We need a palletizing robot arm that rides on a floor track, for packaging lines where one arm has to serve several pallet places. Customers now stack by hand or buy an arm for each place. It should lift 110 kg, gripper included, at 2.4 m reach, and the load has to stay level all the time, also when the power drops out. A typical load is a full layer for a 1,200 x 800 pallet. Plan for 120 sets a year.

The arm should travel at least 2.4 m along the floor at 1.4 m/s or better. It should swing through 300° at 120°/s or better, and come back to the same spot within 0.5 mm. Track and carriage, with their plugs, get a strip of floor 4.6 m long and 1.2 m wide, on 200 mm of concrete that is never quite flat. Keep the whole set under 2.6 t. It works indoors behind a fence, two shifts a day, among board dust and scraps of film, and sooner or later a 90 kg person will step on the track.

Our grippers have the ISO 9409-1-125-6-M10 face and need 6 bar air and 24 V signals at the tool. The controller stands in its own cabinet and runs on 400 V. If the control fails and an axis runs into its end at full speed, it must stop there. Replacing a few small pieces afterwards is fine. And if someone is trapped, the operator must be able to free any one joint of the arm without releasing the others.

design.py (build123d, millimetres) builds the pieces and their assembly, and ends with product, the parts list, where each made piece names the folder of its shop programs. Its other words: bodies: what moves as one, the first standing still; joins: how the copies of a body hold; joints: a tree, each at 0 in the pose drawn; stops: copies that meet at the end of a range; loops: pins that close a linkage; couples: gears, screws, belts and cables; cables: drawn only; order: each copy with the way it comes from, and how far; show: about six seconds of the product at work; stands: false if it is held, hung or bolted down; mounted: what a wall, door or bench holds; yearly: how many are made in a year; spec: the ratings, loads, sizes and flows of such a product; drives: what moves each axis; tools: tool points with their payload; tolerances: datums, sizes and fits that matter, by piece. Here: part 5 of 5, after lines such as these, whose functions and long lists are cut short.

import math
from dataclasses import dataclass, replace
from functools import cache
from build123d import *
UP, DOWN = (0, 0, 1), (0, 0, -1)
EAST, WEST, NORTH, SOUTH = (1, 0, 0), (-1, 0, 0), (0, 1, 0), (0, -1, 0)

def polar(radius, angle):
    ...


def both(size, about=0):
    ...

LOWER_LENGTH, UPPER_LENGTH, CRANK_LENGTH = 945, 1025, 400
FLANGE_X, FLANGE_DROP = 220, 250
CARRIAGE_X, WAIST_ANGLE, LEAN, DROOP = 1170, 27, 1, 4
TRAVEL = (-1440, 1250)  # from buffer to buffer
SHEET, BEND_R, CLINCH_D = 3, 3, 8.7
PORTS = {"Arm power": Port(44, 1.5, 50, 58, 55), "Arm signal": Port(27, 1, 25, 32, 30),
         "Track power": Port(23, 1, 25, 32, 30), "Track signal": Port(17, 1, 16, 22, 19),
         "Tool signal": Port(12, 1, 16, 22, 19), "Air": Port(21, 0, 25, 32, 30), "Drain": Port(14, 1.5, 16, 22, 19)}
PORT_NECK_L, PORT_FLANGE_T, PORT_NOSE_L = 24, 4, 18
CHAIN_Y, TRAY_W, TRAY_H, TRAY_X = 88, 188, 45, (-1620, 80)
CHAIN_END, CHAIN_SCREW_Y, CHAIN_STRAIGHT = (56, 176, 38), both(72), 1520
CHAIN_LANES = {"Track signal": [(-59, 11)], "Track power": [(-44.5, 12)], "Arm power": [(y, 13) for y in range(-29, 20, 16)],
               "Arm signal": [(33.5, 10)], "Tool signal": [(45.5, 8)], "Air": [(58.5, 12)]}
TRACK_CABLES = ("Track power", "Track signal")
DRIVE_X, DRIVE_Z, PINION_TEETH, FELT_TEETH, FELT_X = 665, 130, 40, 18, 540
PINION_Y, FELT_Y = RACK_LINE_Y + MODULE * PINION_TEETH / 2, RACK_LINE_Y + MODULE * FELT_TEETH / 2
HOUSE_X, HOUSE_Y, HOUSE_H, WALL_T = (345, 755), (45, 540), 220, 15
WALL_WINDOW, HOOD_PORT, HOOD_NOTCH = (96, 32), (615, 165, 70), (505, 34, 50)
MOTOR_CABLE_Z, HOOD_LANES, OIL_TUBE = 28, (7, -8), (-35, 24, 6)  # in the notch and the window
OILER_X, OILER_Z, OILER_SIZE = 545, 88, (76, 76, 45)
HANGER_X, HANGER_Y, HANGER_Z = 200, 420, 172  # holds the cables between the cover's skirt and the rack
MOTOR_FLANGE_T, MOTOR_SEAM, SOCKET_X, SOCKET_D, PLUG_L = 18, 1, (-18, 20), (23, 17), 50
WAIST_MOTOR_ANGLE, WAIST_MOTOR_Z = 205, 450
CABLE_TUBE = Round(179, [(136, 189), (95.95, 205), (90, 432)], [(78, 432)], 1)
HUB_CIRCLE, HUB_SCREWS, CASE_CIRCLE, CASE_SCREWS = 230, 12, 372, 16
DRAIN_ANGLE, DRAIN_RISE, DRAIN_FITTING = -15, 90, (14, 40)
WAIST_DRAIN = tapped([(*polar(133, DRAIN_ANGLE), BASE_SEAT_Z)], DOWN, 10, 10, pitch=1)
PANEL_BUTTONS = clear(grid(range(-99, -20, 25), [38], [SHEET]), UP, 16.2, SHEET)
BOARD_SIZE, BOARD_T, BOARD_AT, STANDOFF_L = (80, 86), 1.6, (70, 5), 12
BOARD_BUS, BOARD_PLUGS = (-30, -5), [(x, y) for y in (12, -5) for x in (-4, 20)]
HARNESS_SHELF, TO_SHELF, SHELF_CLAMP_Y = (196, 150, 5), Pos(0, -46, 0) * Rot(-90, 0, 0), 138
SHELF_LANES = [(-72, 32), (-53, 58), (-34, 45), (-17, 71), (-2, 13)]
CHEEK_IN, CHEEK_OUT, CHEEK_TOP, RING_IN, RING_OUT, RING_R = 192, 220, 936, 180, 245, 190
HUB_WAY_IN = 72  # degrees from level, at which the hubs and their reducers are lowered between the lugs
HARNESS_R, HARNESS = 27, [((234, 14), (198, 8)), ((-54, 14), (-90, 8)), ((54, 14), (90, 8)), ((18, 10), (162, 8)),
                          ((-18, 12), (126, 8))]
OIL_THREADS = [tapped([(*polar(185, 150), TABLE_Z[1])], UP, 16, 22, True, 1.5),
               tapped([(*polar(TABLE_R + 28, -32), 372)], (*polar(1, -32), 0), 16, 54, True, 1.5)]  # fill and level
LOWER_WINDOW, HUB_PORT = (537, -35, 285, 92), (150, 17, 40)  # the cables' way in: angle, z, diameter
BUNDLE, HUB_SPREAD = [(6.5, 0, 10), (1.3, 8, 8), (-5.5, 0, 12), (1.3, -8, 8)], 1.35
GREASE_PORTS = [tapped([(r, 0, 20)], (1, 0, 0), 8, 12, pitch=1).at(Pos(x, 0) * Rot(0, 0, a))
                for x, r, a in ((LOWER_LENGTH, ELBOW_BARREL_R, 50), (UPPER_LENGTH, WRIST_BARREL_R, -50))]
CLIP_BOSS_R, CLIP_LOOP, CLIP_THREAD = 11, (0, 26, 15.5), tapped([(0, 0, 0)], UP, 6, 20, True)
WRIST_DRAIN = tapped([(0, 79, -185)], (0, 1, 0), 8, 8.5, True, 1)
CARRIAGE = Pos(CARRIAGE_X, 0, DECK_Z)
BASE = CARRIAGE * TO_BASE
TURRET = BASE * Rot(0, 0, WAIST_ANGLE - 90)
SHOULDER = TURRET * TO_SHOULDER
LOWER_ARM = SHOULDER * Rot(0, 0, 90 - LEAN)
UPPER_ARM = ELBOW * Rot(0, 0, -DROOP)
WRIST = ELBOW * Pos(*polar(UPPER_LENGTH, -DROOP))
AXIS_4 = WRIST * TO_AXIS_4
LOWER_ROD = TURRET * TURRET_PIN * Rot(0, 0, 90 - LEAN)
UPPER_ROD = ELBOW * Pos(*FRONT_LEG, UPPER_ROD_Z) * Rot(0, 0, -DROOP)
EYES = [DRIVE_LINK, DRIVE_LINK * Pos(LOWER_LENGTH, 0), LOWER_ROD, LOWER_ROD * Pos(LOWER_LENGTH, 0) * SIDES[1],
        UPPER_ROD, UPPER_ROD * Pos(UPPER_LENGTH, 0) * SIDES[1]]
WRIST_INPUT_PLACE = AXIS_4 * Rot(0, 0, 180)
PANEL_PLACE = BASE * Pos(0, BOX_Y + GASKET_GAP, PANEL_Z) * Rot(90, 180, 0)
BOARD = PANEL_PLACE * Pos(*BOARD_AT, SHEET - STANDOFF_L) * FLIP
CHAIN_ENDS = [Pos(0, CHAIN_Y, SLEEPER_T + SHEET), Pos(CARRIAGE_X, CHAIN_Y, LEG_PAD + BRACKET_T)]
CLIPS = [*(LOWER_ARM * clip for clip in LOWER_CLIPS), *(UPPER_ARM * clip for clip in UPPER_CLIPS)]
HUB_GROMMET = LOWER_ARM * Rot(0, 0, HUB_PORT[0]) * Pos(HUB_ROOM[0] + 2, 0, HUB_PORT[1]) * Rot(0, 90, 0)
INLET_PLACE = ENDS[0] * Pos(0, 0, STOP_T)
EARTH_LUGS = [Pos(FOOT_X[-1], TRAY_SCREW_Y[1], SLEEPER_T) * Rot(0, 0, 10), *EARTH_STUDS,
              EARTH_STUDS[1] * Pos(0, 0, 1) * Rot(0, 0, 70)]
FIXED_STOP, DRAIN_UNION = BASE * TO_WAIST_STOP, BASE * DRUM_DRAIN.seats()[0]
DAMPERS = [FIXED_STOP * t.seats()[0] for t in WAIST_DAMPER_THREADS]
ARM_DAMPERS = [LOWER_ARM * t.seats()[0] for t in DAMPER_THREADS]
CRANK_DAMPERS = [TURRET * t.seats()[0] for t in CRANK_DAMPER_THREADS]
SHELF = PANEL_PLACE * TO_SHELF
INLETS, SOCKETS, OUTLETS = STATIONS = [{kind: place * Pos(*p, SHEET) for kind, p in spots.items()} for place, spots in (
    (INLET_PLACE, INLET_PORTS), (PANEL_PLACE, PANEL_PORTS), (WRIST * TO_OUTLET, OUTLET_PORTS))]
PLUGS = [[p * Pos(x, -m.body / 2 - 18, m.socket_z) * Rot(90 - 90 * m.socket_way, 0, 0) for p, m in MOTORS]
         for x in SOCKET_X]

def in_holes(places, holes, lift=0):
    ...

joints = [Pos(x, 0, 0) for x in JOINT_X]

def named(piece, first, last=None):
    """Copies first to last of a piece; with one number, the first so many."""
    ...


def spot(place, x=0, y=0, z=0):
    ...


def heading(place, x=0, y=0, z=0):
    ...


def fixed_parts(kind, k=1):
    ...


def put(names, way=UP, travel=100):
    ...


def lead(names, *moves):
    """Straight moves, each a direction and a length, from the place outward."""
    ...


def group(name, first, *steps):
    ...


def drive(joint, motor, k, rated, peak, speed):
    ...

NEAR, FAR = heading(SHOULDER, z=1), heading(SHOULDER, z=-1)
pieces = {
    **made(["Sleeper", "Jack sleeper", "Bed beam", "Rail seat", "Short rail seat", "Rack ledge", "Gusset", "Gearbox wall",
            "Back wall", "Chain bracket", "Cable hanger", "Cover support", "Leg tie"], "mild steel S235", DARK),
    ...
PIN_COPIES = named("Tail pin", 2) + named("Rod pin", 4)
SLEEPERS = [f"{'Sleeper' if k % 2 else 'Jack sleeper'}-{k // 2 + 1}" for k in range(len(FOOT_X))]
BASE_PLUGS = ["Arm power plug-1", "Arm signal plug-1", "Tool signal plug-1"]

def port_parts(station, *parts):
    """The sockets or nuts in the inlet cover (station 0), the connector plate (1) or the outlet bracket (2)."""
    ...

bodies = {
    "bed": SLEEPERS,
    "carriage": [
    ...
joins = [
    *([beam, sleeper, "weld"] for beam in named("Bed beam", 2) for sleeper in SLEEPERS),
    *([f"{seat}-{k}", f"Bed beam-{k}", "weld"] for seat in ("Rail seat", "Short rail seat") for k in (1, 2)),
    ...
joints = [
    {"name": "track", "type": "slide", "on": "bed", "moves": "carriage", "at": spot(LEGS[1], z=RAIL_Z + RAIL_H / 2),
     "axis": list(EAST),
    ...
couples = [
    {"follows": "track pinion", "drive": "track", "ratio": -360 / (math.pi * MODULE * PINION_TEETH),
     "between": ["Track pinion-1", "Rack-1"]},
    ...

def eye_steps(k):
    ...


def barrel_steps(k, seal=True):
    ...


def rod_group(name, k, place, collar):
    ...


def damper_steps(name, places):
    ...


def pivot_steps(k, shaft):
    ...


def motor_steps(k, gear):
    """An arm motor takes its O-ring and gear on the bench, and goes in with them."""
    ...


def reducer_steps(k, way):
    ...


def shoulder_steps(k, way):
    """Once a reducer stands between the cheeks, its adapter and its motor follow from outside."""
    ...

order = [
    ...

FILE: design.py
    put(named("Coupling screw", 2), travel=70),
    put([*fixed_parts("Track"), "Track rotor-1"], SOUTH), put(named("Motor screw", 4), SOUTH, 280),
    put("Set screw-2", EAST, 60), put("Lubricator-1", SOUTH, 30), put(named("Lubricator screw", 2), NORTH, 35),
    put("Wall grommet-1", SOUTH, 30), group("hood", "Drive hood-1", put("Hood grommet-1", WEST, 30), put("Hood plug-1")),
    put("@hood", travel=240), put(named("Hood screw", 6)),
    put("Pinion guard-1", NORTH, 180), put(named("Guard screw", 2), NORTH),
    # base and waist
    group("waist reducer", ["Waist reducer hub-1", "Waist reducer case-1", "Waist reducer input-1"],
          put("Waist O-ring-1", travel=120), put("Centre gear-1"), put(named("Gear screw", 6))),
    group("base", "Base-1", put(named("Small plug", 6)), put("Waist stop-1"), put(named("Waist stop screw", 4)),
          put(named("Stop dowel", 2)), *damper_steps("Damper", DAMPERS),
          *(put(f"Drain {part}-1", heading(DRAIN_UNION, z=1), 30) for part in ("socket", "cap"))),
    # The drain hose is plugged in at both ends from below, before the floor goes on.
    group("waist", "Turret-1", put("Waist seal-1", travel=45), put("Stop pin-1", DOWN), put("Stop pin screw-1"),
          *(put(f"Crank damper-{k}", heading(place, z=1), 20) for k, place in enumerate(CRANK_DAMPERS, 1)),
          put("@waist reducer", DOWN, 160), put(named("Waist case screw", CASE_SCREWS), DOWN),
          put("Tube O-ring-1", DOWN), put("Cable tube-1", DOWN, 260), put(named("Tube screw", 4), DOWN),
          put("@base", DOWN), put(named("Waist hub screw", HUB_SCREWS), DOWN, 230), put("Drain fitting-1", DOWN, 230),
          put("Base floor-1", DOWN), put(named("Floor screw", 8), DOWN), put("Waist grommet-1", travel=30)),
    put("@waist", travel=260),
    *(lead(named(piece, k, k + 3), (UP, 180), (way, 300)) for piece in ("Base washer", "Base bolt")
      for k, way in ((1, NORTH), (5, SOUTH))),
    group("panel", "Connector plate-1", put("Harness shelf-1", SOUTH), put([*named("Standoff", 4), "Earth stud-1"], NORTH),
          put("Earth lug-2", SOUTH), put("Earth nut-1", SOUTH),
          put(named("Brake button", 4), NORTH), put(named("Button nut", 4), SOUTH), put("Brake sign-1", NORTH, 20),
          put(port_parts(1, "socket"), NORTH), put(port_parts(1, "nut"), SOUTH),
          put("Measurement board-1", SOUTH), put(named("Board screw", 4), SOUTH),
          put("Harness clamp-1"), put(named("Harness washer", 2)), put(named("Harness screw", 2))),
    put("Plate gasket-1", NORTH), put("@panel", NORTH, 180), put(named("Plate screw", 6), NORTH),
    put(BASE_PLUGS, NORTH, 30),
    # arm
    group("crank", "Crank-1", *reducer_steps(2, FAR)),
    group("shoulder", "Lower arm-1", *barrel_steps(1), *barrel_steps(2), put("Hub grommet-1", heading(HUB_GROMMET, z=1), 30),
          put("Small plug-16", heading(LOWER_ARM, *GREASE_PORTS[0].way), 20), *damper_steps("Arm damper", ARM_DAMPERS),
          *reducer_steps(1, NEAR),
          put("Arm stop-1", NEAR), put("Arm stop screw-1", NEAR), put(["Hub bearing outer-1", "Hub bearing inner-1"], FAR, 40),
          put("@crank", FAR)),
    put("@shoulder", heading(SHOULDER, *polar(1, HUB_WAY_IN)), 520),
    *shoulder_steps(2, FAR), *shoulder_steps(1, NEAR),
    *(put(f"Oil plug-{k}", heading(TURRET, *t.way), 25) for k, t in enumerate(OIL_THREADS, 1)),
    group("upper arm", "Upper arm-1", *barrel_steps(3), *barrel_steps(4),
          put("Small plug-17", heading(UPPER_ARM, *GREASE_PORTS[1].way), 20)), put("@upper arm", travel=200),
    *pivot_steps(1, "Elbow shaft-1"), put(named("Cable clip", 3), FAR), put(named("Clip screw", 3), FAR),
    group("drive rod", "Drive rod-1", *eye_steps(1), *eye_steps(2)),
    put("@drive rod", heading(SHOULDER, x=-1), 130), put(PIN_COPIES[:2], NEAR), *motor_steps(1, "Waist pinion-1"),
    group("wrist motor", [*fixed_parts("Wrist"), "Wrist rotor-1"], put("Wrist O-ring-1", DOWN),
          put("Wrist reducer input-1", DOWN),
          put("Set screw-6", heading(WRIST_INPUT_PLACE, x=1), 20)),
    group("wrist reducer", ["Wrist reducer output-1", "Wrist reducer case-1"], put("Flange dowel-1", DOWN)),
    group("wrist", "Wrist housing-1", put("Wrist adapter-1", DOWN), put(named("Wrist adapter screw", 8), DOWN),
          put("Wrist case O-ring-1", DOWN), put("@wrist reducer", DOWN),
          put(named("Wrist case screw", 8), DOWN), put("Tool flange-1", DOWN),
          put(named("Flange screw", 8), DOWN), put("Small plug-15", heading(AXIS_4, *WRIST_DRAIN.way), 20),
          put("@wrist motor", travel=450), put(named("Wrist motor screw", 4), travel=40),
          put(named("Small plug", 13, 14), travel=30), put("Outlet bracket-1", FAR), put(named("Outlet screw", 2), FAR),
          put(port_parts(2, "socket"), DOWN), put(port_parts(2, "nut"), travel=30), put("Tool signal cap-2", DOWN)),
    put("@wrist", heading(SHOULDER, x=1), 200), *pivot_steps(2, "Wrist shaft-1"),
    rod_group("upper rod", 2, UPPER_ROD, "Upper collar"),
    group("link", "Elbow link-1", *barrel_steps(5, False), *barrel_steps(6), put("@upper rod", FAR),
          put(PIN_COPIES[4], FAR)),
    put("@link", NEAR), put("Lock nut-3", NEAR), put("Elbow cap-1", NEAR), put(PIN_COPIES[5], NEAR),
    rod_group("lower rod", 1, LOWER_ROD, "Collar"), put("@lower rod", NEAR), put(PIN_COPIES[2:4], NEAR),
    *(lead([f"Power plug-{k}", f"Resolver plug-{k}"], (heading(place, z=1), 20), (heading(place, x=-1), 300))
      for k, place in enumerate(PLUGS[0][1:4], 2)),
    put(["Power plug-1", "Resolver plug-1"], NORTH, 20), put(["Power plug-5", "Resolver plug-5"], UP, 20),
]

SHEATH, HOSE = "black rubber", "#303438 plastic"
RISER_Y = HANGER_Y + 90

GLAND = [(-15, 0), (0, 9), (0, -9), (15, 0)]  # where the arm's four power cables enter their socket and their plug


def run(body, place, *stations):
    """Points of a cable on one body, each with the way that the cable heads there."""
    return [[body, spot(place, *point), heading(place, *way)] for point, way in stations]


def cable(d, *runs, finish=SHEATH):
    return {"d": d, "finish": finish, "through": [station for stations in runs for station in stations]}


def into_plug(body, place):
    return run(body, place, ((0, 0, PLUG_L), DOWN))


def chain_run(y, lift):
    """Through the energy chain, from its fixed end round the bend to the carriage."""
    low, high = (end.position.Z + lift for end in CHAIN_ENDS)
    bend, half = (CARRIAGE_X - CHAIN_STRAIGHT) / 2, CHAIN_END[0] / 2
    return [*run("bed", Pos(0, y, 0), ((-half, 0, low), WEST), ((bend, 0, low), WEST),
                 ((bend - (high - low) / 2, 0, (low + high) / 2), UP), ((bend, 0, high), EAST)),
            *run("carriage", Pos(CARRIAGE_X, y, 0), ((-half, 0, high), EAST))]


def behind(body, socket, way=DOWN, x=0, y=0):
    return run(body, socket, ((x, y, -PORT_NECK_L), way))


def track_cable(kind, *runs, k=0, at=(0, 0)):
    """From its inlet socket along the tray, through the chain, and out between two legs under the cover's skirt."""
    lane, d = CHAIN_LANES[kind][k]
    y, lift, low = CHAIN_Y + lane, SHEET + d / 2, HANGER_Z - d / 2
    high = CHAIN_ENDS[1].position.Z + lift
    return cable(d, behind("bed", INLETS[kind], DOWN, *at),
                 run("bed", CHAIN_ENDS[0], *(((x, lane, d / 2), WEST) for x in (1650, 150)), ((40, lane, lift), WEST)),
                 chain_run(y, lift),
                 run("carriage", Pos(CARRIAGE_X + HANGER_X - lane, 0, 0), ((lane - 100, y, high), EAST),
                     ((0, CHAIN_Y + 100, high), NORTH), ((0, 385, low), NORTH), ((0, HANGER_Y + 10, low), NORTH),
                     ((0, RISER_Y, low + 80), UP)), *runs, finish=HOSE if kind == "Air" else SHEATH)


def base_cable(kind, k=0, at=(0, 0), bow=88):
    """Up past the carriage plate's edge, and round into the connector plate."""
    nose = PORT_FLANGE_T + PLUG_L if PORTS[kind].pitch else PORT_NOSE_L
    bend = ((-75, -45, nose + bow + at[0]), (1, 0.6, 0))
    return track_cable(kind, run("carriage", SOCKETS[kind] * Pos(at), bend, ((0, 0, nose), DOWN)), k=k, at=at)


def track_motor_cable(k):
    x, y, z = HOUSE_X[0], HOOD_NOTCH[0] + HOOD_LANES[k], MOTOR_CABLE_Z
    kind = TRACK_CABLES[k]
    return track_cable(kind, run("carriage", CARRIAGE, ((HANGER_X - CHAIN_LANES[kind][0][0], RISER_Y, -60), UP),
                                 ((x - 20, y, z), EAST), ((x + 30, y, z), EAST), ((460 - 20 * k, 400, z + 15 * k), SOUTH),
                                 ((DRIVE_X + SOCKET_X[k], 90, z), SOUTH)), into_plug("carriage", PLUGS[k][0]))


def waist_run(pair, k):
    """Through the comb behind the connector plate, round a bow in the base, and up the cable tube to the turret's grommet.
    The waist's twist spreads over the 900 between comb and grommet, and the bow lets the plate be drawn out."""
    (angle, d), side = HARNESS[pair][k], 1 - 2 * k
    x, y = polar(HARNESS_R, angle)
    u, v = polar(HARNESS_R, angle + WAIST_ANGLE - 90)
    return [*run("carriage", SHELF, *(((SHELF_LANES[pair][k], at, d / 2), NORTH) for at in both(12, SHELF_CLAMP_Y))),
            *run("carriage", BASE * Pos(0, v, 62 + 0.8 * side * u), ((side * (170 - v), 70, 0), SOUTH),
                 ((u + side * 70, 0, 0), (-side, 0, 0))),
            *run("carriage", BASE, ((u, v, 150), UP)),
            *run("turret", TURRET, ((x, y, CABLE_TUBE.outer[-1][1]), UP), ((x, y, WAIST_MOTOR_Z), UP))]


def arm_cable(axis, k, *runs):
    """One axis's power cable (k 0) from the base's socket, or its resolver cable (k 1) from the board."""
    start = (run("carriage", BOARD, ((*BOARD_PLUGS[axis], BOARD_T), UP)) if k else
             behind("carriage", SOCKETS["Arm power"], DOWN, *polar(10, 135 + 90 * axis)))
    return cable(HARNESS[axis][k][1], start, waist_run(axis, k), *runs,
                 into_plug("wrist" if axis == 3 else "turret", PLUGS[k][axis + 1]))


def tool_line(k, kind):
    """The tool's air hose (k 0) or signal cable (k 1), from the connector plate to the outlet bracket."""
    return cable(HARNESS[4][k][1], behind("carriage", SOCKETS[kind]), waist_run(4, k), arm_run(2 + k),
                 run("wrist", OUTLETS[kind], ((0, 0, -160), UP)), behind("wrist", OUTLETS[kind], UP),
                 finish=SHEATH if k else HOSE)


def cheek_run(x, side):
    return run("turret", TURRET, ((x - 220, side * (380 - x) * 0.6, 515), EAST), ((x - 90, side * (380 - x), 490), EAST),
               ((x, side * CHEEK_IN, 505), (0, side, 0)), ((x, side * RING_OUT, 508), (0, side, 0)))


def arm_run(k):
    """Into the lower arm's hub, out of its far window, past the elbow's axis, and through the upper arm.
    Two grommets and three clips hold the bundle; between them it has a loop of slack at each joint."""
    x, y, _ = BUNDLE[k]

    def bundle(body, place, side, *stations, spread=HUB_SPREAD):
        """Line k beside the bundle's middle; the first line lies toward side."""
        return run(body, place, *((Vector(p) + (Vector(side) * x + Vector(side).cross(Vector(way)).normalized() * y) * spread,
                                   way) for p, way in stations))

    def clip(body, n, way):
        return bundle(body, CLIPS[n] * Pos(CLIP_LOOP), (0, way[0], 0), *(((way[0] * at, 0, 0), way) for at in both(8)), spread=1)

    return [*bundle("lower arm", LOWER_ARM * Pos(0, 0, HUB_PORT[1]), DOWN, ((-135, 305, 0), EAST), ((-80, 250, 0), SOUTH),
                    ((-135, 195, 0), WEST), ((-188, 140, 0), SOUTH)),
            *bundle("lower arm", HUB_GROMMET, EAST, ((0, 0, 15), DOWN), ((0, 0, -40), DOWN)),
            *bundle("lower arm", LOWER_ARM, SOUTH, ((160, -40, HUB_PORT[1]), EAST), ((420, -30, 0), EAST),
                    ((590, -30, -85), (1, 0, -0.6))),
            *clip("lower arm", 0, EAST), *bundle("lower arm", LOWER_ARM, SOUTH, ((LOWER_LENGTH, 25, -185), EAST)),
            *clip("upper arm", 1, EAST),
            *bundle("upper arm", UPPER_ARM, SOUTH, ((285, 150, -85), (0.7, 0, 1)), ((420, 115, 0), (1, -0.2, 0)),
                    ((660, 62, 0), (1, -0.2, 0)), ((805, 35, -56), (1, -0.25, -0.6))),
            *clip("upper arm", 2, WEST), *bundle("upper arm", UPPER_ARM, UP, ((990, 85, -102), (1, 1, 0))),
            *bundle("wrist", WRIST, UP, ((75, 135, -102) if k < 2 else (50, 125, -125), EAST))]


def panel_loop(start, end, depth):
    """A wire between two terminals behind the connector plate."""
    a, b = Vector(start[0][1]), Vector(end[0][1])
    return [*start, *run("carriage", Pos((a + b) / 2), ((0, -depth, 0), b - a)), *end]


def button_wire(k, x):
    button = in_holes([PANEL_PLACE], PANEL_BUTTONS)[k]
    return cable(2, panel_loop(behind("carriage", SOCKETS["Arm power"], DOWN, 7.5 * (k - 1.5) + x, 18),
                               behind("carriage", button, UP, x), 20 + 4 * k))


def earth_wire(body, lug, *runs):
    return cable(4, *runs, run(body, lug, ((19, 0, 3.2), WEST)), finish="green plastic")


# The controller stands in a cabinet of its own, with the mains switch and the fuses; its five floor cables and the air
# hose plug into the inlet cover.
# Rail        Source                            Goes to
# 400 V 3~    five servo drives in cabinet      waist, shoulder and crank motors, 21 A rated and 53 A peak, on 4 mm2;
#                                               track motor, 13 A, limited to 24 A, on 2.5 mm2; flange motor, 5.5 A and
#                                               15 A, on 1.5 mm2
# 24 V 1.5 A  five brake outputs of cabinet     one power-off brake each, 0.9 A, on a core of its own; only 0 V is shared
# 24 V 1.5 A  key switch on cabinet             the four brake buttons, and the track's beside the switch; live only
#                                               while the drives are off; a battery of 7 Ah bridges power cuts
# 24 V 0.5 A  logic supply of cabinet           measurement board (own fuse), and from it 5 V to the arm's resolver units
#                                               and, through a diode, to their turn counters
# 3 V         cell on the measurement board     those turn counters, only while the 5 V is off
# 24 V 1.5 A  tool supply of cabinet            the outlet bracket at the wrist, with ten signals; air, 6 bar, beside it
# Earth       cabinet, in both power cables     a stud on the inlet cover, a screw on the bed, a stud on the connector
#                                               plate, and each motor's case
# Arm power, 22 poles: 12 phases, 4 earths, 4 brake cores, 0 V and the key switch's core. In the chain they are three
# screened cables 4 G 4, one for each large motor, and one 10 G 1.5 for the flange motor and the brakes.
# Each brake's coil hangs on the common of its own changeover button: at rest on its own brake core, pressed on the key
# switch's core. So a button frees one brake, and feeds nothing back.
# Arm signals: each resolver unit reports to its drive on a pair of its own, 2.5 Mbit/s, 8,000 times a second; the pairs
# only pass through the board. The board reports the four thermistors and the cell's voltage on a fifth pair.
# Track power: the motor, 4 G 2.5. Track signals: resolver unit and thermistor, with their 5 V and cell in the cabinet, and
# the brake on a screened pair of its own.
# The robot works inside a fence. Stop buttons, gate and enabling switch act in two channels on the cabinet's
# contactors, which cut all drives and drop all brakes.
cables = [
    *(base_cable("Arm power", k, at) for k, at in enumerate(GLAND)),
    *map(base_cable, ("Arm signal", "Air")), base_cable("Tool signal", bow=140), *map(track_motor_cable, (0, 1)),
    *(arm_cable(0, k) for k in (0, 1)),
    *(arm_cable(axis, k, cheek_run(332 - 20 * k, side)) for axis, side in ((1, -1), (2, 1)) for k in (0, 1)),
    *(arm_cable(3, k, arm_run(k)) for k in (0, 1)), tool_line(0, "Air"), tool_line(1, "Tool signal"),
    cable(6, panel_loop(behind("carriage", SOCKETS["Arm signal"]), run("carriage", BOARD, ((*BOARD_BUS, BOARD_T), DOWN)), 38)),
    *(button_wire(k, x) for k in range(4) for x in (0, *both(2.4))),
    earth_wire("bed", EARTH_LUGS[0], behind("bed", INLETS["Arm power"], DOWN, 10, -18)),
    earth_wire("bed", EARTH_LUGS[2], behind("bed", INLETS["Arm power"], DOWN, -13, 16),
               run("bed", INLET_PLACE, ((82, 102, -44), WEST))),
    earth_wire("bed", EARTH_LUGS[3], behind("bed", INLETS["Track power"], DOWN, -8, -5),
               run("bed", INLET_PLACE, ((18, 55, -42), WEST))),
    earth_wire("carriage", EARTH_LUGS[1], panel_loop(behind("carriage", SOCKETS["Arm power"], DOWN, 20),
                                                     run("carriage", EARTH_LUGS[1], ((34, 0, 19), DOWN)), 27)),
    cable(8, run("carriage", in_holes([BASE], WAIST_DRAIN)[0], ((0, 0, DRAIN_FITTING[1]), UP)),
          run("carriage", DRAIN_UNION, ((0, 0, -140), UP)), behind("carriage", DRAIN_UNION, UP), finish="clear"),
    cable(OIL_TUBE[2], run("carriage", CARRIAGE, ((OILER_X + OILER_SIZE[0] / 2, 10, OILER_Z - 32), (1, 0, -1)),
                           *(((DRIVE_X + OIL_TUBE[0], y, OIL_TUBE[1]), NORTH) for y in (45, 90)),
                           ((FELT_X - 20, FELT_Y - 30, 30), NORTH), *(((FELT_X - 20, FELT_Y, z), DOWN) for z in (0, -217))),
          finish="clear"),
    # The energy chain's two side bands
    *(cable(10, chain_run(y, CHAIN_END[2] / 2), finish="black plastic") for y in both(CHAIN_END[1] / 2 - 4, CHAIN_Y)),
]

product = {
    "name": "Four-axis palletizer on a floor track",
    "yearly": 120,
    "pieces": pieces,
    "bodies": bodies,
    "joins": joins,
    "joints": joints,
    "loops": [{"between": ["drive rod", "upper arm"], "at": spot(EYES[1]), "axis": FAR},
              {"between": ["lower rod", "elbow link"], "at": spot(EYES[3]), "axis": FAR},
              {"between": ["upper rod", "wrist"], "at": spot(EYES[5]), "axis": FAR}],
    "couples": couples,
    "stops": [{"joint": "track", "at": TRAVEL[0] - CARRIAGE_X, "between": ["Carriage leg-1", "Buffer-3"]},
              {"joint": "track", "at": TRAVEL[1] - CARRIAGE_X, "between": ["Carriage leg-3", "Buffer-2"]}],
    # Rated and peak: the motor's torque x ratio x 0.8 (0.9 on the track), or what the gearing bears where that is less.
    # Rated torque holds up to the motors' rated speed; at top speed (track 2,550 rpm, waist 3,440, shoulder 3,120, crank
    # 3,400, flange 3,800) they still give 78, 87, 96, 88 and 79 % of it. The track's peak is 396 Nm at the pinion.
    # With 110 kg, and 25 to 155 degrees between the arms, the shoulder holds 3,100 Nm at most and the crank 1,800.
    "drives": [drive("track", "Track", 1, 3600, 6600, 1600), drive("waist", "Arm", 1, 3140, 7840, 145),
               drive("shoulder", "Arm", 2, 3860, 9700, 110), drive("crank", "Arm", 3, 3860, 9700, 120),
               drive("flange", "Wrist", 1, 325, 900, 400)],
    "tools": [{"on": "Tool flange-1", "at": spot(AXIS_4, z=-FLANGE_DROP), "payload_kg": 110}],
    "cables": cables,
    "order": order,
    "tolerances": {"together": [["Waist stop", "Base"], ["Carriage plate", "Carriage leg"], ["Leg tie", "Carriage leg"]]},
    "show": [{"move": {"waist": -27, "shoulder": 42, "crank": 62, "flange": -30}, "seconds": 1.1},
             {"move": {"shoulder": -22, "crank": -10}, "seconds": 1},
             {"move": {"track": -2200, "waist": 138, "flange": 290}, "seconds": 2.2},
             {"move": {"shoulder": 55, "crank": 50}, "seconds": 1.1},
             {"move": {"shoulder": 0, "crank": 0}, "seconds": 0.9},
             {"move": {"track": 0, "waist": 0, "flange": 0}, "seconds": 2.2}],
    "stands": False,
    # The bed is levelled on its jack screws and grouted; then all nine sleepers are anchored, with 8 M24 and 20 M16.
    "mounted": SLEEPERS,
    # 925 kg of arm, and an estimate of 1,350 kg for the track with its carriage; the watts are the mean of a work cycle.
    "spec": {"grams": 2275000, "volts": 400, "watts": 3700, "mates": [["Tool flange-1", "PCD 125"]]},
}
